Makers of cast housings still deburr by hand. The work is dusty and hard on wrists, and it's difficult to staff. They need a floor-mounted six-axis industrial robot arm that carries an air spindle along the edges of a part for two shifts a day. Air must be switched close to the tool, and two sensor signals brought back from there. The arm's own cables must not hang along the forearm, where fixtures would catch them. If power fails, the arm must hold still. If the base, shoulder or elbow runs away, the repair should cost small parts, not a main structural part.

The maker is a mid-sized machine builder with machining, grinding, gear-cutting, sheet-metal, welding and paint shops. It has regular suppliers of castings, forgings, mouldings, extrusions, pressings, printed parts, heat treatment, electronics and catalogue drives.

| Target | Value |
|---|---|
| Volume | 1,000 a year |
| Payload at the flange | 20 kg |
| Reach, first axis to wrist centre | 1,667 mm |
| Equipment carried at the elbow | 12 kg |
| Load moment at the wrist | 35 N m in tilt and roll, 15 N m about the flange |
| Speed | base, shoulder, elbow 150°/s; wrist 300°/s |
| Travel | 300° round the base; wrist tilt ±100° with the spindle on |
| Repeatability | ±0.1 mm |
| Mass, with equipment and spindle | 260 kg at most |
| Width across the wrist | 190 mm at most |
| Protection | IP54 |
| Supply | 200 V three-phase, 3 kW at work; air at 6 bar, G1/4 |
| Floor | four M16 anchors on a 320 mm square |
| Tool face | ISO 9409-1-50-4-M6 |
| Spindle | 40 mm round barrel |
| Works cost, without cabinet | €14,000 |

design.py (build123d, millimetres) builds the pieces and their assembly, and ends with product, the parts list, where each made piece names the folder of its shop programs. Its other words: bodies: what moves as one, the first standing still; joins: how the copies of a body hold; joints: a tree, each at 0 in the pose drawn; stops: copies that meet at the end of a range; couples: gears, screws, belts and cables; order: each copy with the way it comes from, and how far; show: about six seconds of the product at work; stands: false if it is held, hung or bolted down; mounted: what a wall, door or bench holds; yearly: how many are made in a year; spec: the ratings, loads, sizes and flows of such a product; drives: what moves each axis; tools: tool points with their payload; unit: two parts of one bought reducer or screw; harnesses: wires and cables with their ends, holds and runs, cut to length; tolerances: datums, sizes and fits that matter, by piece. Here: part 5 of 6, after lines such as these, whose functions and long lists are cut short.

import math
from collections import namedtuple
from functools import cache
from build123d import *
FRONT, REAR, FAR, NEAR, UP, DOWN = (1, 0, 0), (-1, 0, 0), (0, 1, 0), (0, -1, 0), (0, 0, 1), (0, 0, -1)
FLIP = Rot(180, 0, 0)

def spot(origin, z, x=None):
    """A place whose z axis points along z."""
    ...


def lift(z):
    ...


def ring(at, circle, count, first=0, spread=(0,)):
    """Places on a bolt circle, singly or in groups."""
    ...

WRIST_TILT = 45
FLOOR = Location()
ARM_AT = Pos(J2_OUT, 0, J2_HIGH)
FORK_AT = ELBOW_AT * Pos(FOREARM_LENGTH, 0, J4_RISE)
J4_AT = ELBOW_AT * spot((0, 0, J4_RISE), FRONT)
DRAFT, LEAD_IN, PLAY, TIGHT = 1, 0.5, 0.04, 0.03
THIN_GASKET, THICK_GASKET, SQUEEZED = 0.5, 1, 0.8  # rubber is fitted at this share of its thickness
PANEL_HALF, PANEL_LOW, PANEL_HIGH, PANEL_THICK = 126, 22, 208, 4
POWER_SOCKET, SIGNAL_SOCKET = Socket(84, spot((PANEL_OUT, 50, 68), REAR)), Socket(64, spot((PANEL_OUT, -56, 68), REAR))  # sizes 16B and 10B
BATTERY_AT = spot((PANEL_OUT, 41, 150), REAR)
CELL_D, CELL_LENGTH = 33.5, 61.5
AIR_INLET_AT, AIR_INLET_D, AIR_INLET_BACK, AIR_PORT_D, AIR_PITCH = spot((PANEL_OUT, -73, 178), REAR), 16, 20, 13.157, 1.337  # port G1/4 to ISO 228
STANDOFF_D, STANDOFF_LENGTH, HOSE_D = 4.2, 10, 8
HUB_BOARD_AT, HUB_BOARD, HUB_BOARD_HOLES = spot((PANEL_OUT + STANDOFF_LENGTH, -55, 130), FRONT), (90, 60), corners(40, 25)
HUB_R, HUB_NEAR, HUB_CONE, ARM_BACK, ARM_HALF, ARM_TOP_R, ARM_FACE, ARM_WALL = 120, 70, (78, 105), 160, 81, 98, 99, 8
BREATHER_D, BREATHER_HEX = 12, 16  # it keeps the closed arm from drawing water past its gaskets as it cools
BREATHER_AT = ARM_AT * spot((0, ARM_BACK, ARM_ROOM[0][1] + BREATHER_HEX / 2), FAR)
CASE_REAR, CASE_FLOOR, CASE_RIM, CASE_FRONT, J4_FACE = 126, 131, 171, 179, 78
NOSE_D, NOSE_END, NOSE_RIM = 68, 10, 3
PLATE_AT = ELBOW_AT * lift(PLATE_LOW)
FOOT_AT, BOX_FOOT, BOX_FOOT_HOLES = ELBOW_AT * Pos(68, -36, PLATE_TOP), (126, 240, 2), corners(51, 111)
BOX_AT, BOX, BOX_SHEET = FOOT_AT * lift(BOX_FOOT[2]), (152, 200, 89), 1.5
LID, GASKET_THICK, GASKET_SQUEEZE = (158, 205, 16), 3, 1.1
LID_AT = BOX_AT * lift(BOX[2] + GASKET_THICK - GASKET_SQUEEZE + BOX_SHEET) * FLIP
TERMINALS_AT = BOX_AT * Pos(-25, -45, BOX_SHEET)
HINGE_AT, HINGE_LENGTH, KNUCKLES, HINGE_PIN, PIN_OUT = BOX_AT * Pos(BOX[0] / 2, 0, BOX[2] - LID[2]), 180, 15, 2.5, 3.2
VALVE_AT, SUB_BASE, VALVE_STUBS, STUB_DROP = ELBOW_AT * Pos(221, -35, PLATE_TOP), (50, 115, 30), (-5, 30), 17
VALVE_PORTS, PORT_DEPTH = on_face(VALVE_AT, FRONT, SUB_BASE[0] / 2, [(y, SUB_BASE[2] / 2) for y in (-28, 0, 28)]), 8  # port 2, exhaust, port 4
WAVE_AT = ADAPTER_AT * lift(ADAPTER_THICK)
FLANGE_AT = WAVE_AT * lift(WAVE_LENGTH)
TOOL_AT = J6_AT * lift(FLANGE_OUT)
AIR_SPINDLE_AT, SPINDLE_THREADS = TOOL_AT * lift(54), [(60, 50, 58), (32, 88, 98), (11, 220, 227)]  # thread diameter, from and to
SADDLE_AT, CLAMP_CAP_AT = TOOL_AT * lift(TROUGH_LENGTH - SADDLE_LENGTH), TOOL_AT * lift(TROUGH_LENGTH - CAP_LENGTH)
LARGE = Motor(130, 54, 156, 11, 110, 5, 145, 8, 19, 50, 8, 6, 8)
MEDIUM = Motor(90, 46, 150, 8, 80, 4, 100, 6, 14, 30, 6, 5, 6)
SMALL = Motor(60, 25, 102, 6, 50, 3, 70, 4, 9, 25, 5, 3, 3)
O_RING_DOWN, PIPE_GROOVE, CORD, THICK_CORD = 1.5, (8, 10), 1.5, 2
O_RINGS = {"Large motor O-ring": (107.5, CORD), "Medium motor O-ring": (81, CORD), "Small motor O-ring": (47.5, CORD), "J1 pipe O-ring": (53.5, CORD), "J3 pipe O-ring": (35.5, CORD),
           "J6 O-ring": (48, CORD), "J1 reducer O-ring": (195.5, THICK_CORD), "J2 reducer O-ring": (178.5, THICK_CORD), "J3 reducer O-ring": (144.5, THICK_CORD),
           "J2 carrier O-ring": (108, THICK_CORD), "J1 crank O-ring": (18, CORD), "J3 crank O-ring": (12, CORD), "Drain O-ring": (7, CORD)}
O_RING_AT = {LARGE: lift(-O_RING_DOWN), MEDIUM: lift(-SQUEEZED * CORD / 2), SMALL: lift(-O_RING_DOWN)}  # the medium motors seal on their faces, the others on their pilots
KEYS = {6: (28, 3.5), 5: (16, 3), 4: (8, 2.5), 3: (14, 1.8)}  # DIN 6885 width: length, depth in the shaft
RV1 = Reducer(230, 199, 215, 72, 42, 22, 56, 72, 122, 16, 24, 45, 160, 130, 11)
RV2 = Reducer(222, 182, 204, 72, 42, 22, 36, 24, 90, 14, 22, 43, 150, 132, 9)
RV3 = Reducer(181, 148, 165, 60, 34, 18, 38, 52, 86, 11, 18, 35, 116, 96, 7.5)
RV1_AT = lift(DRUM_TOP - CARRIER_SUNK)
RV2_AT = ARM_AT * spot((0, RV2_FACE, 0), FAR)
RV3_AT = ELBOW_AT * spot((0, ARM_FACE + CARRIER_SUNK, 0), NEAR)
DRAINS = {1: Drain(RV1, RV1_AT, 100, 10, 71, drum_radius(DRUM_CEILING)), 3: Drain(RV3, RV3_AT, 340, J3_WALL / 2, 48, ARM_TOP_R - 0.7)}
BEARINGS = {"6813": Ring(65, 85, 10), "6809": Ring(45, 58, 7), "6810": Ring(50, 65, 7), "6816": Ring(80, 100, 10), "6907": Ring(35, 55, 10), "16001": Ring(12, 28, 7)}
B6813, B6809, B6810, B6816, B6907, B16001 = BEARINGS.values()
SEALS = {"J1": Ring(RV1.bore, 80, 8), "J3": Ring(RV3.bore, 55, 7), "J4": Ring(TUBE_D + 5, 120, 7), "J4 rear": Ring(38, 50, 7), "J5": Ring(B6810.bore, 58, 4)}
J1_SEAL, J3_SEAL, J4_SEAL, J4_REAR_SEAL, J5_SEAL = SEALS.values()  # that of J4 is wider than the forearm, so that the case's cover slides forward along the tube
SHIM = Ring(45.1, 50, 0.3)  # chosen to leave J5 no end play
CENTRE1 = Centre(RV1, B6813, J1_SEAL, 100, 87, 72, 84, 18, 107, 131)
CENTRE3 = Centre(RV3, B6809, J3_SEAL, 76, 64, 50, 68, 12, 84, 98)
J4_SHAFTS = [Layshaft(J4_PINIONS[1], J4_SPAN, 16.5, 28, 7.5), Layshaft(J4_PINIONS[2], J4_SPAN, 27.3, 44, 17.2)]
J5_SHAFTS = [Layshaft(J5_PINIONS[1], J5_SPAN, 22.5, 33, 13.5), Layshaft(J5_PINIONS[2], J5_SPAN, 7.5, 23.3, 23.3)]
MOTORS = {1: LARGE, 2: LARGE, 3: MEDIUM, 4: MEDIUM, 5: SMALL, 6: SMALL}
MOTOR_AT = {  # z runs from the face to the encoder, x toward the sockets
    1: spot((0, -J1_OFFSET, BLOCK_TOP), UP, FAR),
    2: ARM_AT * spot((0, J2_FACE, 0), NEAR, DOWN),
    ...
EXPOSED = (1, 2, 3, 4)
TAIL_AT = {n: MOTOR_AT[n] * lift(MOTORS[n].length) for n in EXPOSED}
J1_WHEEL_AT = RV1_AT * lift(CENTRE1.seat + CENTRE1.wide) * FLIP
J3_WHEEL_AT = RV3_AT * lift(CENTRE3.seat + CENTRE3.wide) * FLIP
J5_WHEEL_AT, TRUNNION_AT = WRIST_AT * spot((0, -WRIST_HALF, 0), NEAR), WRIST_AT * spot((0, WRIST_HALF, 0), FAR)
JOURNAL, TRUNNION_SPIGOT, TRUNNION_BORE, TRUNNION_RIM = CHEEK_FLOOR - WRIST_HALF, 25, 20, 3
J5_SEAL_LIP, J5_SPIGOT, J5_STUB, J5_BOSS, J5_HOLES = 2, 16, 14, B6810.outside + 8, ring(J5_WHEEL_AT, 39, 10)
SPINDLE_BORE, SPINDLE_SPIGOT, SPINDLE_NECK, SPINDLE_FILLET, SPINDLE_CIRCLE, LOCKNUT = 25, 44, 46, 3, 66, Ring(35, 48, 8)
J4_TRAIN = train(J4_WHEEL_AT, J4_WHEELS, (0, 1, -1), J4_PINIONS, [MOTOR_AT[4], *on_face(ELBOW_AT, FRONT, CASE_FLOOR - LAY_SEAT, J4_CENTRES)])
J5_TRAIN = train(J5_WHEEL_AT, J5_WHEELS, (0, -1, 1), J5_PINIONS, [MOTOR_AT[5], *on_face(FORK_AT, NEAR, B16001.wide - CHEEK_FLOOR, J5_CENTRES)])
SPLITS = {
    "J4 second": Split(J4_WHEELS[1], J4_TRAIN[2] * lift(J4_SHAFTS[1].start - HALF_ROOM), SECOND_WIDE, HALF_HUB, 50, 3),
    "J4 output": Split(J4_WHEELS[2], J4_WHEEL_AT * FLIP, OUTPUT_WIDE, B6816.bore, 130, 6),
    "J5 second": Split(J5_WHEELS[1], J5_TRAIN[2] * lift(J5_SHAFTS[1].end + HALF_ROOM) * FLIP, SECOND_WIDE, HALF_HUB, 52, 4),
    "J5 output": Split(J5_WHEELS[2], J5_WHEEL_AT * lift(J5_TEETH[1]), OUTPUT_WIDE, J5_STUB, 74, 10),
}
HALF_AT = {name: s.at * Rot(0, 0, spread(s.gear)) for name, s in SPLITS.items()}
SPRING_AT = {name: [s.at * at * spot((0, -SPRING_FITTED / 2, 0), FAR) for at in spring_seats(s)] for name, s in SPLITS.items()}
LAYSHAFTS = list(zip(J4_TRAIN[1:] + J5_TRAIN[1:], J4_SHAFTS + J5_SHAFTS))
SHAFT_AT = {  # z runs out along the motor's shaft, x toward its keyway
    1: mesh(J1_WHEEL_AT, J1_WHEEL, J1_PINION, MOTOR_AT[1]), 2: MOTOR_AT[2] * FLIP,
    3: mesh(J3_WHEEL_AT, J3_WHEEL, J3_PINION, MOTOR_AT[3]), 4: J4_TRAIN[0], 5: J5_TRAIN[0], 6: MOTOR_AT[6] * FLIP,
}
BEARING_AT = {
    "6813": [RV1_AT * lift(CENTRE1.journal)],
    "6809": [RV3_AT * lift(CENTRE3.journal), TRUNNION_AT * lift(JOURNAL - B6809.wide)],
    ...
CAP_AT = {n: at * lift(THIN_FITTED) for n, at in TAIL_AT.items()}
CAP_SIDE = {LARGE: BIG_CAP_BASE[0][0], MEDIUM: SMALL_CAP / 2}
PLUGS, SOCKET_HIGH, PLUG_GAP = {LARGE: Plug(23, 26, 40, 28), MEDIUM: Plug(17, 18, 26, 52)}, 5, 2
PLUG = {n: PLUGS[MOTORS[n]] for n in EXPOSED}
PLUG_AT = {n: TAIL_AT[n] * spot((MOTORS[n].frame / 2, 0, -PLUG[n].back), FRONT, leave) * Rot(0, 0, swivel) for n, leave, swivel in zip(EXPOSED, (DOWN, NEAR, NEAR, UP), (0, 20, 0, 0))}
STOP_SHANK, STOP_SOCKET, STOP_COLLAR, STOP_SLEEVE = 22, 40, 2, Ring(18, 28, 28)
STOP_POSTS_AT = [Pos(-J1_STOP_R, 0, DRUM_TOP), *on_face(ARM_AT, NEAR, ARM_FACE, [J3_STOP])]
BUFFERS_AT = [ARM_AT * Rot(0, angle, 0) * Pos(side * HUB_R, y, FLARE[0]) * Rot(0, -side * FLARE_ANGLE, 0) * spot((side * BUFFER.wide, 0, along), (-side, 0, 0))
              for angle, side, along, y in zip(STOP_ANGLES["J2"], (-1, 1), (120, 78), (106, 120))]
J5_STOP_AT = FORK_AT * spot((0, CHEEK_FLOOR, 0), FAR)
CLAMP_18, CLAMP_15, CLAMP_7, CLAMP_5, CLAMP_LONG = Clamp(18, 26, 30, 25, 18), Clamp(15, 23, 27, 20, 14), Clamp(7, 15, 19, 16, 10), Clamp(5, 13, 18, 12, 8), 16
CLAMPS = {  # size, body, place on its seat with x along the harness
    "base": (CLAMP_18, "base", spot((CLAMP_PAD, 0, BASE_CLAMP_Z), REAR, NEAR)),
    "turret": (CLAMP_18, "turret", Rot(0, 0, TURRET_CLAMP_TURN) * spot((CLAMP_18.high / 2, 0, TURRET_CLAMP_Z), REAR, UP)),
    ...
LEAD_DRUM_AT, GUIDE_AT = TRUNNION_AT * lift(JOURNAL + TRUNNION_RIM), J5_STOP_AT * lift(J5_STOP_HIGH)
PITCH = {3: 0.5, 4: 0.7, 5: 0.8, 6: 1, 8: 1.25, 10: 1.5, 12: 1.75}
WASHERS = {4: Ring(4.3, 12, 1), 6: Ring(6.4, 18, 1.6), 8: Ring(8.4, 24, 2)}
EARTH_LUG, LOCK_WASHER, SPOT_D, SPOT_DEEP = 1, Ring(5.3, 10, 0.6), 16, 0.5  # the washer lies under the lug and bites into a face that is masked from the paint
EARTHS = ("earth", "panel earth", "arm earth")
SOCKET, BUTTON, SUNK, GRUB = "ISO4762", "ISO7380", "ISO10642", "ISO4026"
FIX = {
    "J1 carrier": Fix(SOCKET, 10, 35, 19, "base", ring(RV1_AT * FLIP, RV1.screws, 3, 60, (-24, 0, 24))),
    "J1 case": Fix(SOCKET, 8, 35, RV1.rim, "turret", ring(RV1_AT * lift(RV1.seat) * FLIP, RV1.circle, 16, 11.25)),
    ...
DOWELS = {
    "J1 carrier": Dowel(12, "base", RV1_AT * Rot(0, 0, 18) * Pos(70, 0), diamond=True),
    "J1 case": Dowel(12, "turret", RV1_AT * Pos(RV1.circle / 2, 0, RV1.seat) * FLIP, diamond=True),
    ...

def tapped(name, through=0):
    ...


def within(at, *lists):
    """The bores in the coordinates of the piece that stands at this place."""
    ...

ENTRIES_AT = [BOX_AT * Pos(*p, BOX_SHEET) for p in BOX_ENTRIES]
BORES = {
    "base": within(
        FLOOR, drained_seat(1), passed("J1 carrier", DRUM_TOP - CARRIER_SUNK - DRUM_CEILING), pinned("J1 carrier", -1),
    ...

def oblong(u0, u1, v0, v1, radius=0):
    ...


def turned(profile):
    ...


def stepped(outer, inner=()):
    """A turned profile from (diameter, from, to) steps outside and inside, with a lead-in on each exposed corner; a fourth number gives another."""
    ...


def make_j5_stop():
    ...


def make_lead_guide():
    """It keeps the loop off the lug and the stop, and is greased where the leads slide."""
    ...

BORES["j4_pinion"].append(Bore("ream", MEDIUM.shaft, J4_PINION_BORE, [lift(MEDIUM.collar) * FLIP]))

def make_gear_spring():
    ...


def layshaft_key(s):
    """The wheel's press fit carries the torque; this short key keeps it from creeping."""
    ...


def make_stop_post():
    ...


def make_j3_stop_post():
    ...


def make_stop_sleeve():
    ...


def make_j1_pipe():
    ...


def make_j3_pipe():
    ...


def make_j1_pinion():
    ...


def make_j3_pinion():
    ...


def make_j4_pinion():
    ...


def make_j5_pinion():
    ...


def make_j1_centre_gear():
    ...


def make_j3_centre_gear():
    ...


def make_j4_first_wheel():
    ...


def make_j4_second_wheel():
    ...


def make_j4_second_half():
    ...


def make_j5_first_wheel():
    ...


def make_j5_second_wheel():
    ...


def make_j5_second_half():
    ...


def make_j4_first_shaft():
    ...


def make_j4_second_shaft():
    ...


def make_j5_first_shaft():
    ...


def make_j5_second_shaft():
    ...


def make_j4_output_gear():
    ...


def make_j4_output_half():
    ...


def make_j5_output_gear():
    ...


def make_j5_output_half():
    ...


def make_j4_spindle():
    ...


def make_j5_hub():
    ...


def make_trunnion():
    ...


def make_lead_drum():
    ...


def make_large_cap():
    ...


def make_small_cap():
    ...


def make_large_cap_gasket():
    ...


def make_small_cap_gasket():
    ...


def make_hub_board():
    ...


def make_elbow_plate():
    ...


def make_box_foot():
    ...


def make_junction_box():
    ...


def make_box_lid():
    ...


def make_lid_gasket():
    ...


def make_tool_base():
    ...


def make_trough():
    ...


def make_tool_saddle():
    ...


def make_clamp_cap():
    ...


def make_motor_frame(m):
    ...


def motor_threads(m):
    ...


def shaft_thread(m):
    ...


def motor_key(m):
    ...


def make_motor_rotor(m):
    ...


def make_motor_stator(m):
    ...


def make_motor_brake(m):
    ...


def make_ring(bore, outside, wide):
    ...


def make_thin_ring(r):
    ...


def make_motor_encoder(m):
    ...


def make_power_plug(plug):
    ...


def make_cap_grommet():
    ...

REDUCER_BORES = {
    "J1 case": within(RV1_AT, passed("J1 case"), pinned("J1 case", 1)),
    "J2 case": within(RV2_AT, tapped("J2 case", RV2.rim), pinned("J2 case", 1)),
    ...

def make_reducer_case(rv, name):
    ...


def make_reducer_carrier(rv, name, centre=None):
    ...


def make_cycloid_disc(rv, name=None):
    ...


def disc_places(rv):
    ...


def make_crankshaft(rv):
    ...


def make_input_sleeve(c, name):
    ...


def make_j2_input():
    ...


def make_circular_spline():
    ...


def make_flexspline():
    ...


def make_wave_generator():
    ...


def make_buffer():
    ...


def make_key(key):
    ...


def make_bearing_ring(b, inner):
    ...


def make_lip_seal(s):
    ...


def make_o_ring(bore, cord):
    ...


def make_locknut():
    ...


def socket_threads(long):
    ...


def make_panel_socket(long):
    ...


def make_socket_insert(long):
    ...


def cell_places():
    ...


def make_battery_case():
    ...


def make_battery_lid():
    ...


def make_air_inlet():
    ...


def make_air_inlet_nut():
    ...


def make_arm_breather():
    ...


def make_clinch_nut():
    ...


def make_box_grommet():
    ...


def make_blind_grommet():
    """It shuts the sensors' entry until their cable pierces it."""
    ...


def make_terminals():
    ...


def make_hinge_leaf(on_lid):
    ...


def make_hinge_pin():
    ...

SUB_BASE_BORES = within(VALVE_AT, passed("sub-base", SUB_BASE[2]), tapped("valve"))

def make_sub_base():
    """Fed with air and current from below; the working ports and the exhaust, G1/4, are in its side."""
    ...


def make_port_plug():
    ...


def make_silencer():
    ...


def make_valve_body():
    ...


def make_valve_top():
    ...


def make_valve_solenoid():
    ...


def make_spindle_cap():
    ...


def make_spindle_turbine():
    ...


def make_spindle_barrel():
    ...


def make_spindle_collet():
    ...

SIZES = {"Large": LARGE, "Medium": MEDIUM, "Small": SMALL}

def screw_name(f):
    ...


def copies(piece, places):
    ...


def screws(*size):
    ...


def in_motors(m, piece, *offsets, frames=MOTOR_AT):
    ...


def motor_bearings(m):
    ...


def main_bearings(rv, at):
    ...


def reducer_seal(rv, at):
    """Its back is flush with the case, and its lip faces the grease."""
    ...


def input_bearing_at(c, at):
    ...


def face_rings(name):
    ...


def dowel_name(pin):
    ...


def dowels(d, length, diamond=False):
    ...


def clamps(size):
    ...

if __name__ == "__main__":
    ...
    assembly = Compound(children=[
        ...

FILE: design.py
        *in_motors(LARGE, make_o_ring(*O_RINGS["Large motor O-ring"]), O_RING_AT[LARGE]),  # Large motor O-ring
        *in_motors(MEDIUM, make_motor_frame(MEDIUM)),  # Medium motor frame
        *in_motors(MEDIUM, make_motor_stator(MEDIUM)),  # Medium motor stator
        *in_motors(MEDIUM, make_motor_rotor(MEDIUM), FLIP, frames=SHAFT_AT),  # Medium motor rotor
        *in_motors(MEDIUM, make_motor_brake(MEDIUM)),  # Medium motor brake
        *motor_bearings(MEDIUM),  # Medium motor bearing
        *in_motors(MEDIUM, make_o_ring(*O_RINGS["Medium motor O-ring"]), O_RING_AT[MEDIUM]),  # Medium motor O-ring
        *in_motors(SMALL, make_motor_frame(SMALL)),  # Small motor frame
        *in_motors(SMALL, make_motor_stator(SMALL)),  # Small motor stator
        *in_motors(SMALL, make_motor_rotor(SMALL), FLIP, frames=SHAFT_AT),  # Small motor rotor
        *in_motors(SMALL, make_motor_brake(SMALL)),  # Small motor brake
        *motor_bearings(SMALL),  # Small motor bearing
        *in_motors(SMALL, make_o_ring(*O_RINGS["Small motor O-ring"]), O_RING_AT[SMALL]),  # Small motor O-ring
        *in_motors(SMALL, make_ring(9, 40, 12), lift(SMALL.length - 19)),  # Small motor encoder
        *in_motors(LARGE, make_motor_encoder(LARGE)),  # Large motor encoder
        *in_motors(MEDIUM, make_motor_encoder(MEDIUM)),  # Medium motor encoder
        *in_motors(LARGE, make_large_cap(), frames=CAP_AT),  # Large cap
        *in_motors(MEDIUM, make_small_cap(), frames=CAP_AT),  # Small cap
        *in_motors(LARGE, make_large_cap_gasket(), frames=TAIL_AT),  # Large cap gasket
        *in_motors(MEDIUM, make_small_cap_gasket(), frames=TAIL_AT),  # Small cap gasket
        *copies(make_cap_grommet(), [at * Pos(CAP_SIDE[MOTORS[n]], 0) for n, at in CAP_AT.items()]),  # Cap grommet
        *in_motors(LARGE, make_power_plug(PLUGS[LARGE]), frames=PLUG_AT),  # Large power plug
        *in_motors(MEDIUM, make_power_plug(PLUGS[MEDIUM]), frames=PLUG_AT),  # Power plug
        RV1_AT * make_reducer_case(RV1, "J1 case"),  # J1 case-1
        RV1_AT * make_reducer_carrier(RV1, "J1 carrier", CENTRE1),  # J1 carrier-1
        *copies(make_cycloid_disc(RV1, "J1 cycloid disc"), [RV1_AT * at for at in disc_places(RV1)]),  # J1 cycloid disc
        *copies(make_crankshaft(RV1), ring(RV1_AT, RV1.cranks, 3)),  # J1 crankshaft
        *main_bearings(RV1, RV1_AT),  # J1 main bearing
        reducer_seal(RV1, RV1_AT),  # J1 reducer seal-1
        RV2_AT * make_reducer_case(RV2, "J2 case"),  # J2 case-1
        RV2_AT * make_reducer_carrier(RV2, "J2 carrier"),  # J2 carrier-1
        *copies(make_cycloid_disc(RV2), [RV2_AT * at for at in disc_places(RV2)]),  # J2 cycloid disc
        *copies(make_crankshaft(RV2), ring(RV2_AT, RV2.cranks, 3)),  # J2 crankshaft
        *main_bearings(RV2, RV2_AT),  # J2 main bearing
        reducer_seal(RV2, RV2_AT),  # J2 reducer seal-1
        RV3_AT * make_reducer_case(RV3, "J3 case"),  # J3 case-1
        RV3_AT * make_reducer_carrier(RV3, "J3 carrier", CENTRE3),  # J3 carrier-1
        *copies(make_cycloid_disc(RV3, "J3 cycloid disc"), [RV3_AT * at for at in disc_places(RV3)]),  # J3 cycloid disc
        *copies(make_crankshaft(RV3), ring(RV3_AT, RV3.cranks, 3)),  # J3 crankshaft
        *main_bearings(RV3, RV3_AT),  # J3 main bearing
        reducer_seal(RV3, RV3_AT),  # J3 reducer seal-1
        RV1_AT * make_input_sleeve(CENTRE1, "J1 input"),  # J1 input-1
        input_bearing_at(CENTRE1, RV1_AT) * make_ring(*B6813),  # J1 input bearing-1
        SHAFT_AT[2] * make_j2_input(),  # J2 input-1
        RV3_AT * make_input_sleeve(CENTRE3, "J3 input"),  # J3 input-1
        input_bearing_at(CENTRE3, RV3_AT) * make_ring(*B6809),  # J3 input bearing-1
        WAVE_AT * make_circular_spline(),  # J6 circular spline-1
        WAVE_AT * make_flexspline(),  # J6 flexspline-1
        WAVE_AT * lift(20) * make_ring(56 + PLAY, 64, 11),  # J6 roller bearing-1
        SHAFT_AT[6] * make_wave_generator(),  # J6 wave generator-1
        RV1_AT * make_j1_pipe(),  # J1 pipe-1
        RV3_AT * make_j3_pipe(),  # J3 pipe-1
        J1_WHEEL_AT * make_j1_centre_gear(),  # J1 centre gear-1
        J3_WHEEL_AT * make_j3_centre_gear(),  # J3 centre gear-1
        SHAFT_AT[1] * make_j1_pinion(),  # J1 pinion-1
        SHAFT_AT[3] * make_j3_pinion(),  # J3 pinion-1

        SHAFT_AT[4] * make_j4_pinion(),  # J4 pinion-1
        SHAFT_AT[5] * make_j5_pinion(),  # J5 pinion-1
        J4_TRAIN[1] * make_j4_first_shaft(),  # J4 first shaft-1
        J4_TRAIN[1] * lift(J4_SHAFTS[0].wheel) * make_j4_first_wheel(),  # J4 first wheel-1
        J4_TRAIN[2] * make_j4_second_shaft(),  # J4 second shaft-1
        SPLITS["J4 second"].at * make_j4_second_wheel(),  # J4 second wheel-1
        HALF_AT["J4 second"] * make_j4_second_half(),  # J4 second half-1
        J5_TRAIN[1] * make_j5_first_shaft(),  # J5 first shaft-1
        J5_TRAIN[1] * lift(J5_SHAFTS[0].wheel) * make_j5_first_wheel(),  # J5 first wheel-1
        J5_TRAIN[2] * make_j5_second_shaft(),  # J5 second shaft-1
        SPLITS["J5 second"].at * make_j5_second_wheel(),  # J5 second wheel-1
        HALF_AT["J5 second"] * make_j5_second_half(),  # J5 second half-1
        SPLITS["J4 output"].at * make_j4_output_gear(),  # J4 output gear-1
        HALF_AT["J4 output"] * make_j4_output_half(),  # J4 output half-1
        J4_AT * make_j4_spindle(),  # J4 spindle-1
        J4_AT * lift(NOSE_END - LOCKNUT.wide) * make_locknut(),  # Locknut-1
        SPLITS["J5 output"].at * make_j5_output_gear(),  # J5 output gear-1
        HALF_AT["J5 output"] * make_j5_output_half(),  # J5 output half-1
        *copies(make_gear_spring(), [at for places in SPRING_AT.values() for at in places]),  # Gear spring
        J5_WHEEL_AT * make_j5_hub(),  # J5 hub-1
        TRUNNION_AT * make_trunnion(),  # Trunnion-1
        TRUNNION_AT * lift(JOURNAL) * make_thin_ring(SHIM),  # Shim-1
        *copies(make_bearing_ring(B6813, True), BEARING_AT["6813"]),  # Inner ring 6813
        *copies(make_bearing_ring(B6813, False), BEARING_AT["6813"]),  # Outer ring 6813
        *copies(make_bearing_ring(B6809, True), BEARING_AT["6809"]),  # Inner ring 6809
        *copies(make_bearing_ring(B6809, False), BEARING_AT["6809"]),  # Outer ring 6809
        *copies(make_bearing_ring(B6810, True), BEARING_AT["6810"]),  # Inner ring 6810
        *copies(make_bearing_ring(B6810, False), BEARING_AT["6810"]),  # Outer ring 6810
        *copies(make_bearing_ring(B6816, True), BEARING_AT["6816"]),  # Inner ring 6816
        *copies(make_bearing_ring(B6816, False), BEARING_AT["6816"]),  # Outer ring 6816
        *copies(make_bearing_ring(B6907, True), BEARING_AT["6907"]),  # Inner ring 6907
        *copies(make_bearing_ring(B6907, False), BEARING_AT["6907"]),  # Outer ring 6907
        *copies(make_bearing_ring(B16001, True), BEARING_AT["16001"]),  # Inner ring 16001
        *copies(make_bearing_ring(B16001, False), BEARING_AT["16001"]),  # Outer ring 16001
        RV1_AT * lift(CENTRE1.journal + B6813.wide + 1) * make_lip_seal(J1_SEAL),  # J1 lip seal-1
        RV3_AT * lift(CENTRE3.journal + B6809.wide + 1) * make_lip_seal(J3_SEAL),  # J3 lip seal-1
        J4_AT * lift(CASE_RIM) * make_lip_seal(J4_SEAL),  # J4 lip seal-1
        J4_AT * lift(NOSE_END + B6907.wide + J4_REAR_SEAL.wide + 2) * FLIP * make_lip_seal(J4_REAR_SEAL),  # J4 rear lip seal-1
        J5_WHEEL_AT * lift(J5_SEAL_LIP + J5_SEAL.wide) * FLIP * make_lip_seal(J5_SEAL),  # J5 lip seal-1
        RV1_AT * lift(RV1.seat + 5) * make_o_ring(*O_RINGS["J1 reducer O-ring"]),  # J1 reducer O-ring-1
        RV2_AT * lift(RV2.seat + 5) * make_o_ring(*O_RINGS["J2 reducer O-ring"]),  # J2 reducer O-ring-1
        RV3_AT * lift(RV3.seat + 5) * make_o_ring(*O_RINGS["J3 reducer O-ring"]),  # J3 reducer O-ring-1
        RV1_AT * lift(sum(PIPE_GROOVE) / 2) * make_o_ring(*O_RINGS["J1 pipe O-ring"]),  # J1 pipe O-ring-1
        RV3_AT * lift(sum(PIPE_GROOVE) / 2) * make_o_ring(*O_RINGS["J3 pipe O-ring"]),  # J3 pipe O-ring-1
        RV2_AT * lift(-SQUEEZED * THICK_CORD / 2) * make_o_ring(*O_RINGS["J2 carrier O-ring"]),  # J2 carrier O-ring-1
        *face_rings("J1 crank O-ring"),  # J1 crank O-ring
        *face_rings("J3 crank O-ring"),  # J3 crank O-ring
        *face_rings("Drain O-ring"),  # Drain O-ring
        WAVE_AT * lift(-SQUEEZED * CORD / 2) * make_o_ring(*O_RINGS["J6 O-ring"]),  # J6 O-ring-1
        *in_motors(LARGE, make_key(6), motor_key(LARGE), frames=SHAFT_AT),  # Key 6
        *in_motors(MEDIUM, make_key(5), motor_key(MEDIUM), frames=SHAFT_AT),  # Key 5
        *copies(make_key(4), [at * layshaft_key(shaft) for at, shaft in LAYSHAFTS]),  # Key 4
        *in_motors(SMALL, make_key(3), motor_key(SMALL), frames=SHAFT_AT),  # Key 3
        SHAFT_AT[5] * lift(SMALL.reach + 0.5) * make_ring(*WASHERS[4]),  # Washer 4-1
        SHAFT_AT[1] * lift(LARGE.reach + 0.5) * make_ring(*WASHERS[8]),  # Washer 8-1
        *copies(make_ring(*WASHERS[6]), [SHAFT_AT[3] * lift(MEDIUM.reach + 0.5), *[at * lift(BOX_FOOT[2]) for at in FIX["box"].places], *FIX["J5 half"].places]),  # Washer 6
        *copies(make_thin_ring(LOCK_WASHER), [FIX[name].places[0] for name in EARTHS]),  # Earth lock washer
        STOP_POSTS_AT[0] * make_stop_post(),  # Stop post-1
        STOP_POSTS_AT[1] * make_j3_stop_post(),  # J3 stop post-1
        *copies(make_stop_sleeve(), [at * lift(STOP_COLLAR) for at in STOP_POSTS_AT]),  # Stop sleeve
        *copies(make_buffer(), BUFFERS_AT),  # J2 buffer
        J5_STOP_AT * make_j5_stop(),  # J5 stop-1
        GUIDE_AT * make_lead_guide(),  # Lead guide-1
        LEAD_DRUM_AT * make_lead_drum(),  # Lead drum-1
        *clamps(CLAMP_18),  # Clamp 18
        *clamps(CLAMP_15),  # Clamp 15
        *clamps(CLAMP_7),  # Clamp 7
        *clamps(CLAMP_5),  # Clamp 5
        POWER_SOCKET.at * make_panel_socket(POWER_SOCKET.long),  # Power socket-1
        POWER_SOCKET.at * make_socket_insert(POWER_SOCKET.long),  # Power insert-1
        SIGNAL_SOCKET.at * make_panel_socket(SIGNAL_SOCKET.long),  # Panel socket-1
        SIGNAL_SOCKET.at * make_socket_insert(SIGNAL_SOCKET.long),  # Socket insert-1
        BATTERY_AT * make_battery_case(),  # Battery case-1
        BATTERY_AT * make_battery_lid(),  # Battery lid-1
        *copies(turned(stepped([(CELL_D, 0, CELL_LENGTH - 1.5), (9, CELL_LENGTH - 1.5, CELL_LENGTH)])), cell_places()),  # Cell
        AIR_INLET_AT * make_air_inlet(),  # Air inlet-1
        AIR_INLET_AT * make_air_inlet_nut(),  # Air inlet nut-1
        BREATHER_AT * make_arm_breather(),  # Arm breather-1
        HUB_BOARD_AT * make_hub_board(),  # Hub board-1
        *copies(turned(oblong(1.5, STANDOFF_D / 2, 0, STANDOFF_LENGTH)), [at * lift(-STANDOFF_LENGTH) for at in FIX["hub board"].places]),  # Standoff
        PLATE_AT * make_elbow_plate(),  # Elbow plate-1
        FOOT_AT * make_box_foot(),  # Box foot-1
        BOX_AT * make_junction_box(),  # Junction box-1
        LID_AT * make_box_lid(),  # Box lid-1
        BOX_AT * lift(BOX[2] - GASKET_SQUEEZE) * make_lid_gasket(),  # Lid gasket-1
        HINGE_AT * make_hinge_leaf(False),  # Box leaf-1
        HINGE_AT * make_hinge_leaf(True),  # Lid leaf-1
        HINGE_AT * make_hinge_pin(),  # Hinge pin-1
        *copies(make_clinch_nut(), [at * lift(-BOX_SHEET) * FLIP for at in FIX["lid"].places]),  # Clinch nut
        *copies(make_box_grommet(), ENTRIES_AT[:2]),  # Box grommet
        ENTRIES_AT[2] * make_blind_grommet(),  # Blind grommet-1
        TERMINALS_AT * make_terminals(),  # Terminals-1
        VALVE_AT * make_sub_base(),  # Sub-base-1
        VALVE_PORTS[0] * make_port_plug(),  # Port plug-1
        VALVE_PORTS[1] * make_silencer(),  # Silencer-1
        VALVE_AT * make_valve_body(),  # Valve body-1
        VALVE_AT * make_valve_top(),  # Valve top-1
        VALVE_AT * make_valve_solenoid(),  # Valve solenoid-1
        TOOL_AT * make_tool_base(),  # Tool base-1
        TOOL_AT * make_trough(),  # Trough-1
        SADDLE_AT * make_tool_saddle(),  # Tool saddle-1
        CLAMP_CAP_AT * make_clamp_cap(),  # Clamp cap-1
        AIR_SPINDLE_AT * make_spindle_cap(),  # Air spindle cap-1
        AIR_SPINDLE_AT * make_spindle_turbine(),  # Air spindle turbine-1
        AIR_SPINDLE_AT * make_spindle_barrel(),  # Air spindle barrel-1
        AIR_SPINDLE_AT * make_spindle_collet(),  # Air spindle collet-1
        *dowels(4, 12),  # Dowel 4x12
        *dowels(6, 12),  # Dowel 6x12
        *dowels(6, 16),  # Dowel 6x16
        *dowels(6, 24),  # Dowel 6x24
        *dowels(6, 28),  # Dowel 6x28
        *dowels(4, 12, diamond=True),  # Diamond pin 4x12
        *dowels(6, 12, diamond=True),  # Diamond pin 6x12
        *dowels(6, 16, diamond=True),  # Diamond pin 6x16
        *screws(SOCKET, 3, 6),  # Screw M3x6
        *screws(SOCKET, 3, 8),  # Screw M3x8
        *screws(SOCKET, 4, 6),  # Screw M4x6
        *screws(SOCKET, 4, 8),  # Screw M4x8
        *screws(SOCKET, 4, 10),  # Screw M4x10
        *screws(SOCKET, 4, 12),  # Screw M4x12
        *screws(SOCKET, 4, 16),  # Screw M4x16
        *screws(SOCKET, 4, 20),  # Screw M4x20
        *screws(SOCKET, 4, 25),  # Screw M4x25
        *screws(SOCKET, 5, 8),  # Screw M5x8
        *screws(SOCKET, 5, 10),  # Screw M5x10
        *screws(SOCKET, 5, 12),  # Screw M5x12
        *screws(SOCKET, 5, 20),  # Screw M5x20
        *screws(SOCKET, 5, 25),  # Screw M5x25
        *screws(SOCKET, 5, 30),  # Screw M5x30
        *screws(SOCKET, 5, 45),  # Screw M5x45
        *screws(SOCKET, 6, 16),  # Screw M6x16
        *screws(SOCKET, 6, 20),  # Screw M6x20
        *screws(SOCKET, 6, 25),  # Screw M6x25
        *screws(SOCKET, 6, 40),  # Screw M6x40
        *screws(SOCKET, 8, 20),  # Screw M8x20
        *screws(SOCKET, 8, 25),  # Screw M8x25
        *screws(SOCKET, 8, 35),  # Screw M8x35
        *screws(SOCKET, 8, 55),  # Screw M8x55
        *screws(SOCKET, 10, 25),  # Screw M10x25
        *screws(SOCKET, 10, 30),  # Screw M10x30
        *screws(SOCKET, 10, 35),  # Screw M10x35
        *screws(SOCKET, 10, 50),  # Screw M10x50
        *screws(BUTTON, 4, 10),  # Button screw M4x10
        *screws(BUTTON, 4, 12),  # Button screw M4x12
        *screws(BUTTON, 5, 12),  # Button screw M5x12
        *screws(BUTTON, 6, 10),  # Button screw M6x10
        *screws(BUTTON, 6, 20),  # Button screw M6x20
        *screws(BUTTON, 6, 25),  # Button screw M6x25
        *screws(SUNK, 6, 20),  # Countersunk screw M6x20
        *screws(GRUB, 8, 8),  # Grease plug
    ])


# ---------------------------------------------------------------- product
YELLOW, RED, GREY, STEEL, DARK = "#a8821a paint", "#c00a0a plastic", "#b4b6cc paint", "steel", "blackened steel"
LILAC, GEAR_STEEL, ALLOY, CAST_ALLOY, SHEET = "#9694bc paint", "case-hardening steel 16MnCr5", "aluminium 6061-T6", "aluminium A356", "steel DC01"
MOTOR_NAMES = {size: f"AC servo motor {rating} with shaft seal, 24 V brake and 17-bit absolute multi-turn encoder"
               for size, rating in zip(SIZES, ("130 frame 200 V 2.5 kW 9 N m 4000 rpm", "90 frame 200 V 1 kW 3.2 N m 5000 rpm", "60 frame 200 V 200 W 0.64 N m 6000 rpm, flying leads,"))}
MOTOR_GRAMS = {"Large": (2500, 3700, 2100, 1100, 100), "Medium": (1100, 1750, 1000, 550, 50), "Small": (330, 290, 240, 120, 20)}
REDUCER_NAMES = {1: "hollow cycloidal reducer size 120C with a 230 flange, 36.75:1, 1176 N m", 2: "cycloidal reducer size 125, 145.6:1, 1225 N m", 3: "hollow cycloidal reducer size 35C, 36.57:1, 343 N m"}
REDUCER_GRAMS = {1: (3900, 5600, 1400, 240, 450, 25, 900), 2: (4400, 5500, 950, 300, 280, 20, 400), 3: (2500, 2800, 450, 100, 180, 12, 450)}
RV1_RATIO, RV2_RATIO, RV2_PINS, RV3_RATIO, WAVE_RATIO = 36.75, 144.6, 40, 36.57, 50


def made(material, finish, *names):
    return {name: {"folder": name.lower().replace(" ", "_"), "material": material, "finish": finish} for name in names}


def threads(bores):
    return [{"male": False, "d": b.d, "pitch": PITCH[b.d], "from": point(at), "to": point(at, 0, 0, -b.depth)} for b in bores if b.kind.startswith("tap") for at in b.places]


def bought(what, finish, material, grams, bores=(), **more):
    return {"bought": what, "finish": finish, "material": material, "grams": grams, **({"threads": threads(bores)} if threads(bores) else {}), **more}


def point(at, x=0, y=0, z=0):
    return [round(v, 3) for v in (at * Pos(x, y, z)).position]


def way(at, x=0, y=0, z=1):
    return [round(v, 6) for v in ((at * Pos(x, y, z)).position - at.position).normalized()]


def fine_thread(male, d, start, end, pitch=1.5, at=FLOOR):
    return [{"male": male, "d": d, "pitch": pitch, "from": point(at, z=start), "to": point(at, z=end)}]


def one(*names):
    return [f"{name}-1" for name in names]


def some(name, *numbers):
    return [f"{name}-{k}" for k in numbers]


def numbered(items):
    """Names of the copies of each entry, from (entry, piece, count) in the assembly's order."""
    counts, names = {}, {}
    for entry, piece, count in items:
        first = counts.get(piece, 0)
        counts[piece], names[entry] = first + count, some(piece, *range(first + 1, first + count + 1))
    return names


SCREW = numbered((name, screw_name(f), len(f.places)) for name, f in FIX.items())
DOWEL = numbered((name, dowel_name(pin), 1) for name, pin in DOWELS.items())
CLAMP = numbered((name, f"Clamp {size.bore}", 1) for name, (size, _, _) in CLAMPS.items())
SPRINGS = numbered((name, "Gear spring", s.springs) for name, s in SPLITS.items())
POWER_PLUGS = dict(zip(EXPOSED, some("Large power plug", 1, 2) + some("Power plug", 1, 2)))
STAGES = [f"{axis} {stage}" for axis in ("J4", "J5") for stage in ("first", "second")]
CAPS = dict(zip(EXPOSED, some("Large cap", 1, 2) + some("Small cap", 1, 2)))
CAP_GASKETS = {n: name.replace("cap", "cap gasket") for n, name in CAPS.items()}
CARRIER_RINGS = {n: some(f"J{n} crank O-ring", 1, 2, 3) + [f"Drain O-ring-{k}"] for k, n in enumerate(DRAINS, 1)}
AIR_SPINDLE = one("Air spindle cap", "Air spindle turbine", "Air spindle barrel", "Air spindle collet")
VALVE = one("Valve body", "Valve top", "Valve solenoid")


def motor_part(n, part):
    return f"{list(SIZES)[(n - 1) // 2]} motor {part}-{2 - n % 2}"


def motor_case(n):
    """All of a motor that doesn't turn."""
    k = 2 - n % 2
    return [motor_part(n, part) for part in ("frame", "stator", "brake", "encoder")] + some(f"{list(SIZES)[(n - 1) // 2]} motor bearing", 2 * k - 1, 2 * k)


def motor_dressed(n):
    return motor_case(n) + [motor_part(n, "O-ring")] + ([CAPS[n], CAP_GASKETS[n], f"Cap grommet-{n}", POWER_PLUGS[n]] if n in EXPOSED else [])


def case_side(n):
    return one(f"J{n} case", f"J{n} reducer seal") + some(f"J{n} main bearing", 1, 2)


def carrier_side(n):
    return one(f"J{n} carrier", *([f"J{n} input bearing"] if n != 2 else [])) + some(f"J{n} cycloid disc", 1, 2) + some(f"J{n} crankshaft", 1, 2, 3)


def sprung_half(name):
    return [f"{name} half-1", *SPRINGS[name]]


def inner(size, *numbers):
    return some(f"Inner ring {size}", *numbers)


def outer(size, *numbers):
    return some(f"Outer ring {size}", *numbers)


def bearing(size, k):
    return inner(size, k) + outer(size, k)


WAVE_NAME, VALVE_NAME, SPINDLE_NAME = "strain wave reducer unit size 17, 50:1, 21 N m", "5/2 solenoid valve on its plug-in sub-base, G1/4, 24 V 2 W", "air turbine spindle 40 mm barrel, 6 bar, 40000 rpm"
PIECES = {
    **made("cast iron", YELLOW, "Base"),
    **made("ductile iron", YELLOW, "Turret"),
    **made(CAST_ALLOY, YELLOW, "Lower arm", "Elbow housing", "Forearm", "Motor cover", "Top cover"),
    **made(CAST_ALLOY, "#9496a6 paint", "Wrist body"),
    **made(ALLOY, YELLOW, "Case cover", "Gear cover", "Cheek cover", "Cable guard"),
    **made("mild steel S235", YELLOW, "Panel", "Floor plate", "Low cover", "Cable bracket"),
    **made(ALLOY, "black paint", "J6 adapter"),
    **made("steel C45", DARK, "J1 pipe", "J3 pipe", "J4 spindle", "J5 hub", "Trunnion"),
    **made("alloy steel 42CrMo4", DARK, "Stop post", "J3 stop post"),
    **made("PA6", "white plastic", "J5 stop"),
    **made("steel C45", "zinc steel", "Tool flange"),
    **made(GEAR_STEEL, STEEL, "J1 pinion", "J3 pinion", "J4 pinion", "J5 pinion", "J1 centre gear", "J3 centre gear", "J4 output gear", "J5 output gear",
           *[f"{stage} {part}" for stage in STAGES for part in ("shaft", "wheel")], *[f"{name} half" for name in SPLITS]),
    **made("PBT-GF30", RED, "Large cap", "Small cap"),
    **made("FR4", "green plastic", "Hub board"),
    **made(ALLOY, "#a6dcda paint", "Elbow plate"),
    **made(SHEET, GREY, "Box foot", "Junction box", "Box lid"),
    **made("rubber NBR", "black rubber", "Case gasket", "Gear gasket", "Panel gasket", "Head gasket", "Cheek gasket", "Large cap gasket", "Small cap gasket", "Floor gasket", "J1 boot", "J4 boot",
           "Low gasket", "Top gasket", "J3 boot", "Arm boot"),
    **made("foam", "black rubber", "Lid gasket", "Foam collar"),
    **made(ALLOY, LILAC, "Tool base", "Tool saddle", "Clamp cap"),
    **made("aluminium 5052-H32", LILAC, "Trough"),
    **made("spring steel", STEEL, "Gear spring"),
    **made("TPU", "black rubber", "Stop sleeve"),
    **made(ALLOY, "aluminium", "Lead guide"),
    **made("PA6", "white plastic", "Lead drum"),
    **{f"{size} motor {part}": bought(MOTOR_NAMES[size], finish, material, grams, bores) for size, m in SIZES.items()
       for part, finish, material, grams, bores in zip(("frame", "stator", "rotor", "brake", "bearing"), ("#0c0c0e paint", "copper", STEEL, DARK, STEEL),
                                                       ("aluminium", STEEL, STEEL, STEEL, STEEL), MOTOR_GRAMS[size], ([] if m is SMALL else motor_threads(m), [], shaft_thread(m), [], []))},
    **{f"{size} motor encoder": bought(MOTOR_NAMES[size], "green plastic", "PBT-GF30", grams) for size, grams in zip(SIZES, (35, 35, 25))},
    **{f"J{n} {part}": bought(REDUCER_NAMES[n], finish, "rubber NBR" if "seal" in part else STEEL, grams, REDUCER_BORES.get(f"J{n} {part}", [])) for n in REDUCER_NAMES
       for part, finish, grams in zip(("case", "carrier", "cycloid disc", "crankshaft", "main bearing", "reducer seal", "input"), (DARK, STEEL, DARK, STEEL, "chrome", "black rubber", STEEL), REDUCER_GRAMS[n])},
    **{f"J{n} input bearing": bought(REDUCER_NAMES[n], "chrome", STEEL, grams) for n, grams in ((1, 130), (3, 40))},
    "J6 circular spline": bought(WAVE_NAME, "#0c0c0e paint", STEEL, 330, REDUCER_BORES["J6 circular spline"]),
    "J6 flexspline": bought(WAVE_NAME, STEEL, STEEL, 230, REDUCER_BORES["J6 flexspline"]),
    "J6 roller bearing": bought(WAVE_NAME, "chrome", STEEL, 55),
    "J6 wave generator": bought(WAVE_NAME, STEEL, STEEL, 65),
    "J2 buffer": bought("polyurethane stop buffer 63 x 63 on a steel washer, 95 Shore A, 1000 J", "black rubber", "TPU", 240),
    "Cap grommet": bought("slit slide-in grommet for 4 mm cable", "black rubber", "rubber NBR", 1),
    "Large power plug": bought("M23 angled power plug, 5 pins and leading earth, 630 V 28 A", "black plastic", "zinc", 110, threads=fine_thread(False, PLUGS[LARGE].thread, 0, SOCKET_HIGH + 1, 1)),
    "Power plug": bought("M17 angled power plug, 5 pins and leading earth, 630 V 14 A", "black plastic", "zinc", 35, threads=fine_thread(False, PLUGS[MEDIUM].thread, 0, SOCKET_HIGH + 1, 1)),
    **{f"{side} ring {size}":
       bought(f"ball bearing {size}{'' if b is B16001 else '-2RS'} C3 {b.bore} x {b.outside} x {b.wide}", "chrome", "bearing steel 100Cr6", round(share * (b.outside ** 2 - b.bore ** 2) * b.wide * 0.0043))
       for size, b in BEARINGS.items() for side, share in (("Inner", 0.4), ("Outer", 0.6))},
    **{f"{axis} lip seal": bought(f"radial shaft seal {s.bore} x {s.outside} x {s.wide}", "black rubber", "rubber NBR", 20) for axis, s in SEALS.items()},
    **{name: {"bought": f"ORING {bore}x{cord}"} for name, (bore, cord) in O_RINGS.items()},
    **{f"Key {w}": bought(f"parallel key DIN 6885 A {w} x {w} x {length}", STEEL, "steel C45", round(w * w * length * 0.0075, 1)) for w, (length, _) in KEYS.items()},
    **{f"Washer {d}": bought(f"large washer ISO 7093 M{d}", "chrome", STEEL, d - 3) for d in WASHERS},
    **{f"Clamp {c.bore}": bought(f"two-part block clamp for {c.bore} mm cable", "black plastic", "PA6", c.bore) for c in (CLAMP_18, CLAMP_15, CLAMP_7, CLAMP_5)},
    **{dowel_name(pin): {"bought": f"ISO2338 {pin.d}x{pin.length}"} for pin in DOWELS.values() if not pin.diamond},
    **{dowel_name(pin): bought(f"hardened diamond locating pin {pin.d} x {pin.length}, shank ground to p6, head {pin.d - PLAY:g}", STEEL, STEEL, round(0.005 * pin.d ** 2 * pin.length))
       for pin in DOWELS.values() if pin.diamond},
    **{screw_name(f): {"bought": f"{f.standard} M{f.d}x{f.length}", "finish": "zinc steel" if f.standard == BUTTON else DARK} for f in FIX.values()},
    "Locknut": bought("slotted self-locking bearing nut M35 x 1.5", DARK, STEEL, 50, threads=fine_thread(False, LOCKNUT.bore, 0, LOCKNUT.wide)),
    "Shim": bought("shim washer 45 x 50 x 0.3, from a set of 0.1 to 0.5", STEEL, "spring steel", 0.9),
    "Port plug": bought("socket plug R1/4", "zinc steel", STEEL, 6, threads=fine_thread(True, AIR_PORT_D, 0, 1 - PORT_DEPTH, AIR_PITCH)),
    "Silencer": bought("flush sintered silencer R1/4", STEEL, "stainless steel 304", 5, threads=fine_thread(True, AIR_PORT_D, 0, 1 - PORT_DEPTH, AIR_PITCH)),
    "Power socket": bought("heavy-duty bulkhead housing size 16B", "dark grey paint", "aluminium", 130, socket_threads(POWER_SOCKET.long)),
    "Power insert": bought("heavy-duty modular connector insert size 16B: 6 contacts 830 V 40 A, 20 of 500 V 16 A, 8 of 830 V 10 A; frame with leading earth contacts, earth bar and screen clamps",
                           "grey plastic", "PC V0", 150),
    "Panel socket": bought("heavy-duty bulkhead housing size 10B", "dark grey paint", "aluminium", 110, socket_threads(SIGNAL_SOCKET.long)),
    "Socket insert": bought("heavy-duty connector insert size 10B, 42 crimp contacts, 250 V 10 A", "grey plastic", "PC V0", 70),
    "Battery case": bought("panel battery case for 4 D cells in series, 6 V", "black plastic", "ABS", 140, within(BATTERY_AT, tapped("battery lid"))),
    "Battery lid": bought("contact lid of the battery case", "black plastic", "ABS", 30),
    "Cell": bought("alkaline cell LR20, 1.5 V", "copper", STEEL, 140),
    "Air inlet": bought("bulkhead air fitting, G1/4 to 8 mm push-in", "brass", "brass C360", 60,
                        threads=fine_thread(False, AIR_PORT_D, 32, 18, AIR_PITCH) + fine_thread(True, AIR_INLET_D, 0, -AIR_INLET_BACK)),
    "Air inlet nut": bought("bulkhead nut M16 x 1.5", "brass", "brass C360", 5, threads=fine_thread(False, AIR_INLET_D, -PANEL_THICK, -PANEL_THICK - 5)),
    "Arm breather": bought("screw-in membrane breather M12 x 1.5 with O-ring", "black plastic", "PA6", 4, threads=fine_thread(True, BREATHER_D, 0, 1 - ARM_WALL)),
    "Standoff": {"bought": f"STANDOFF M3x{STANDOFF_LENGTH}"},
    "Clinch nut": {"bought": "CLINCH M4"},
    **{name: bought("weld-on piano hinge 180 mm", GREY, "mild steel S235", 35) for name in ("Box leaf", "Lid leaf")},
    "Hinge pin": bought("weld-on piano hinge 180 mm", STEEL, "stainless steel 304", 7),
    "Earth lock washer": bought("serrated lock washer DIN 6798 M5 for the earth lug", "zinc steel", "spring steel", 0.25),
    "Box grommet": bought("grommet for a 10 mm hole", "black rubber", "rubber NBR", 1),
    "Blind grommet": bought("closed grommet for a 10 mm hole, pierced by its cable", "black rubber", "rubber NBR", 1),
    "Terminals": bought("six spring terminals 2.5 mm2 on a 35 mm rail", "grey plastic", "PA6", 70),
    "Sub-base": bought(VALVE_NAME, "#14668a paint", "aluminium", 380, SUB_BASE_BORES),
    "Valve body": bought(VALVE_NAME, "#0f6a96 paint", "aluminium", 260),
    "Valve top": bought(VALVE_NAME, "#38383a plastic", "PA6-GF30", 40),
    "Valve solenoid": bought(VALVE_NAME, "#2c2c2e plastic", "PA6-GF30", 110),
    "Air spindle cap": bought(SPINDLE_NAME, "#303032 paint", "aluminium", 360, threads=fine_thread(True, *SPINDLE_THREADS[0])),
    "Air spindle turbine": bought(SPINDLE_NAME, "#b4b062 paint", "aluminium", 330, threads=fine_thread(False, *SPINDLE_THREADS[0]) + fine_thread(False, *SPINDLE_THREADS[1])),
    "Air spindle barrel": bought(SPINDLE_NAME, "#bcb892 paint", STEEL, 780, threads=fine_thread(True, *SPINDLE_THREADS[1]) + fine_thread(True, *SPINDLE_THREADS[2], 0.75)),
    "Air spindle collet": bought(SPINDLE_NAME, "#bcb892 paint", STEEL, 7, threads=fine_thread(False, *SPINDLE_THREADS[2], 0.75)),
}
for piece in PIECES.values():
    if threads(BORES.get(piece.get("folder"), [])):
        piece["threads"] = threads(BORES[piece["folder"]])

for size, n in (("Large", 1), ("Medium", 3)):
    PIECES[f"{size} motor frame"]["threads"] += fine_thread(True, PLUG[n].thread, 0, SOCKET_HIGH, 1, MOTOR_AT[n].inverse() * PLUG_AT[n])
for port in VALVE_PORTS:
    PIECES["Sub-base"]["threads"] += fine_thread(False, AIR_PORT_D, 0, -PORT_DEPTH, AIR_PITCH, VALVE_AT.inverse() * port)
PIECES["J4 spindle"]["threads"] = fine_thread(True, LOCKNUT.bore, 0, NOSE_END)
PIECES["Lower arm"]["threads"] += fine_thread(False, BREATHER_D, 0, -ARM_WALL, at=ARM_AT.inverse() * BREATHER_AT)

BODIES = {
    "base": one("Base", "Panel", "Panel gasket", "J1 pipe", "J1 pipe O-ring", "Stop post", "Stop sleeve", "Battery case", "Battery lid", "Air inlet", "Air inlet nut", "Hub board") + carrier_side(1)
    + one("Power socket", "Power insert", "Panel socket", "Socket insert") + some("Earth lock washer", 1, 2) + some("Cell", 1, 2, 3, 4) + some("Standoff", 1, 2, 3, 4)
    + one("Floor plate", "Floor gasket") + CARRIER_RINGS[1],
    "turret": one("Turret", "Cable bracket", "J1 lip seal", "J1 boot", "J1 reducer O-ring", "J2 carrier O-ring") + case_side(1) + carrier_side(2)[:-3] + motor_dressed(1) + motor_dressed(2)
    + outer("6813", 1) + some("J2 buffer", 1, 2),
    "lower arm": one("Lower arm", "Low cover", "Top cover", "Low gasket", "Top gasket", "Arm boot", "Arm breather", "J3 pipe", "J3 pipe O-ring", "J2 reducer O-ring") + ["Earth lock washer-3", "J3 stop post-1", "Stop sleeve-2"]
    + case_side(2) + carrier_side(3) + CARRIER_RINGS[3],
    "elbow": one("Elbow housing", "Cable guard", "Case cover", "Case gasket", "Hinge pin", "J3 lip seal", "J4 lip seal", "J4 rear lip seal", "J3 reducer O-ring", "Elbow plate", "Box foot", "Junction box", "Box lid", "Lid gasket", "Box leaf", "Lid leaf", "Terminals", "Sub-base")
    + case_side(3) + motor_dressed(3) + motor_dressed(4) + VALVE + outer("6809", 1) + outer("6816", 1) + outer("6907", 1) + outer("16001", 1, 2, 3, 4)
    + one("Port plug", "Silencer", "J4 boot", "J3 boot", "Blind grommet") + some("Washer 6", 2, 3, 4, 5) + some("Clinch nut", 1, 2) + some("Box grommet", 1, 2),
    "forearm": one("Forearm", "J4 spindle", "J4 output gear", "Locknut", "Gear cover", "Gear gasket", "Motor cover", "Head gasket", "Foam collar", "Cheek cover", "Cheek gasket", "J5 lip seal", "J5 stop", "Lead guide") + motor_dressed(5)
    + inner("6816", 1) + inner("6907", 1) + outer("6809", 2) + outer("6810", 1) + outer("16001", 5, 6, 7, 8),
    "wrist": one("Wrist body", "J5 hub", "J5 output gear", "Trunnion", "Lead drum", "Shim", "J6 adapter", "J6 O-ring", "J6 circular spline", "J6 roller bearing") + motor_dressed(6)
    + inner("6809", 2) + inner("6810", 1) + ["Washer 6-6"],
    "flange": one("Tool flange", "J6 flexspline", "Tool base", "Trough", "Tool saddle", "Clamp cap") + AIR_SPINDLE,
    "J1 centre gear": one("J1 input", "J1 centre gear") + inner("6813", 1),
    "J3 centre gear": one("J3 input", "J3 centre gear") + inner("6809", 1),
    **{f"J2 crank {k}": [f"J2 crankshaft-{k}"] for k in (1, 2, 3)},
    "J1 rotor": [motor_part(1, "rotor"), *one("J1 pinion", "Key 6", "Washer 8")],
    "J2 rotor": [motor_part(2, "rotor"), "J2 input-1", "Key 6-2"],
    "J3 rotor": [motor_part(3, "rotor"), *one("J3 pinion", "Key 5", "Washer 6")],
    "J4 rotor": [motor_part(4, "rotor"), "J4 pinion-1", "Key 5-2"],
    "J5 rotor": [motor_part(5, "rotor"), *one("J5 pinion", "Key 3", "Washer 4")],
    "J6 rotor": [motor_part(6, "rotor"), "J6 wave generator-1", "Key 3-2"],
    **{f"{stage} shaft": one(f"{stage} shaft", f"{stage} wheel") + [f"Key 4-{k}"] + inner("16001", 2 * k - 1, 2 * k) for k, stage in enumerate(STAGES, 1)},
}
SPLIT_BODIES = dict(zip(SPLITS, ("J4 second shaft", "forearm", "J5 second shaft", "wrist")))
for name, body in SPLIT_BODIES.items():
    BODIES[body] += sprung_half(name)
for body, members in BODIES.items():
    members += [copy for name, f in FIX.items() if f.body == body for copy in SCREW[name]]
    members += [DOWEL[name][0] for name, pin in DOWELS.items() if pin.body == body] + [CLAMP[name][0] for name, c in CLAMPS.items() if c[1] == body]

PRESSED = {
    "Turret-1": ["J1 lip seal-1"] + DOWEL["J1 case"] + DOWEL["J2 carrier"],
    "Base-1": DOWEL["J1 carrier"] + ["Stop post-1"],
    "Lower arm-1": DOWEL["J2 case"] + DOWEL["J3 carrier"] + ["J3 stop post-1"],
    "Elbow housing-1": outer("6907", 1) + outer("16001", 1, 3) + one("J3 lip seal", "J4 rear lip seal") + DOWEL["J3 case"] + DOWEL["case near"] + DOWEL["case far"],
    "Case cover-1": outer("16001", 2, 4) + ["J4 lip seal-1"],
    "Gear cover-1": outer("16001", 6, 8),
    "Forearm-1": outer("16001", 5, 7) + DOWEL["spindle"] + DOWEL["cheek rear"] + DOWEL["cheek front"] + DOWEL["stop top"] + DOWEL["stop foot"] + ["J5 lip seal-1"],
    "Wrist body-1": DOWEL["adapter top"] + DOWEL["adapter foot"],
    "Tool flange-1": DOWEL["tool"] + DOWEL["flange"],
    "J1 input-1": inner("6813", 1),
    "J3 input-1": inner("6809", 1),
    "J4 spindle-1": inner("6816", 1),  # the rear ring slides, so that the locknut sets the preload
    "J5 hub-1": inner("6810", 1) + DOWEL["J5 front"] + DOWEL["J5 rear"],
    "Trunnion-1": inner("6809", 2) + DOWEL["trunnion top"] + DOWEL["trunnion foot"] + ["Lead drum-1"],
    "Box leaf-1": one("Hinge pin"),
    "Panel-1": some("Standoff", 1, 2, 3, 4),
    "Junction box-1": some("Clinch nut", 1, 2),
    **{f"{stage} shaft-1": one(f"{stage} wheel") for stage in STAGES},  # the journals are a push fit, so that covers and layshafts lift out
}
PLUGGED = {"Base-1": ("J1 drain", "base plugs"), "Turret-1": ("J1 grease",), "Lower arm-1": ("J2 grease", "J3 drain", "arm plugs"), "Elbow housing-1": ("J3 grease",),
           "Case cover-1": ("J4 grease",), "Gear cover-1": ("J5 grease",)}
STOP_POSTS = one("Stop post", "J3 stop post")
GLUED = [one("Lid gasket", "Box lid"), one("Foam collar", "Forearm"), one("J1 boot", "Turret"), one("J4 boot", "Elbow housing"), one("J3 boot", "Elbow housing"), one("Arm boot", "Lower arm"), *[[f"Stop sleeve-{k}", post] for k, post in enumerate(STOP_POSTS, 1)],
         *[[plug, host] for host, names in PLUGGED.items() for name in names for plug in SCREW[name]]]  # for the plugs, thread sealant that a key breaks
WELDS = [("Box foot", "Junction box"), ("Box leaf", "Junction box"), ("Lid leaf", "Box lid"), ("Tool base", "Trough"), ("Tool saddle", "Trough")]

# joint: bodies, place, range from the pose as drawn, rated and peak N m (within motor, gearing and bearings), degrees a second
# J3 counts from the lower arm. J4 and J6 end at the controller's limits, the others just short of their stops.
# The range of J5 is the arm's own. The spindle bracket meets the fork at 125 degrees, so the controller keeps this tool within 120: -165 to 75 from the pose as drawn.
AXES = {
    "J1": ("base", "turret", RV1_AT, (-170, 170), 490, 1225, 165),
    "J2": ("turret", "lower arm", RV2_AT, (-90, 160), 1100, 2700, 165),
    "J3": ("lower arm", "elbow", RV3_AT * FLIP, (-240, 75), 343, 857, 175),
    "J4": ("elbow", "forearm", J4_AT * lift(CASE_FLOOR), (-200, 200), 80, 160, 350),
    "J5": ("forearm", "wrist", FORK_AT * spot((0, 0, 0), FAR), (-140 - WRIST_TILT, 140 - WRIST_TILT), 52, 110, 340),
    "J6": ("wrist", "flange", FLANGE_AT, (-450, 450), 21, 44, 520),
}
STOP_PAIRS = {"J1": 2 * [one("Turret", "Stop sleeve")], "J2": [["Lower arm-1", buffer] for buffer in some("J2 buffer", 1, 2)],
              "J3": 2 * [["Elbow housing-1", "Stop sleeve-2"]], "J5": 2 * [one("Trunnion", "J5 stop")]}
CARRIES_MOTOR = dict(zip(MOTORS, ("turret", "turret", "elbow", "elbow", "forearm", "wrist")))


def hinge(name, on, moves, at, **more):
    return {"name": name, "type": "hinge", "on": on, "moves": moves, "at": point(at), "axis": way(at), **more}


def couple(follows, drive, ratio, follower, driver, **more):
    return {"follows": follows, "drive": drive, "ratio": ratio, "between": one(follower, driver), **more}


def spur_train(axis, pinions, wheels, sense):
    ratio = [-w.teeth / p.teeth for p, w in zip(pinions, wheels)]
    return [couple(f"{axis} second shaft", axis, sense * ratio[2], f"{axis} second shaft", f"{axis} output gear"),
            couple(f"{axis} first shaft", f"{axis} second shaft", ratio[1], f"{axis} first shaft", f"{axis} second wheel"),
            couple(f"{axis} rotor", f"{axis} first shaft", ratio[0], f"{axis} pinion", f"{axis} first wheel")]
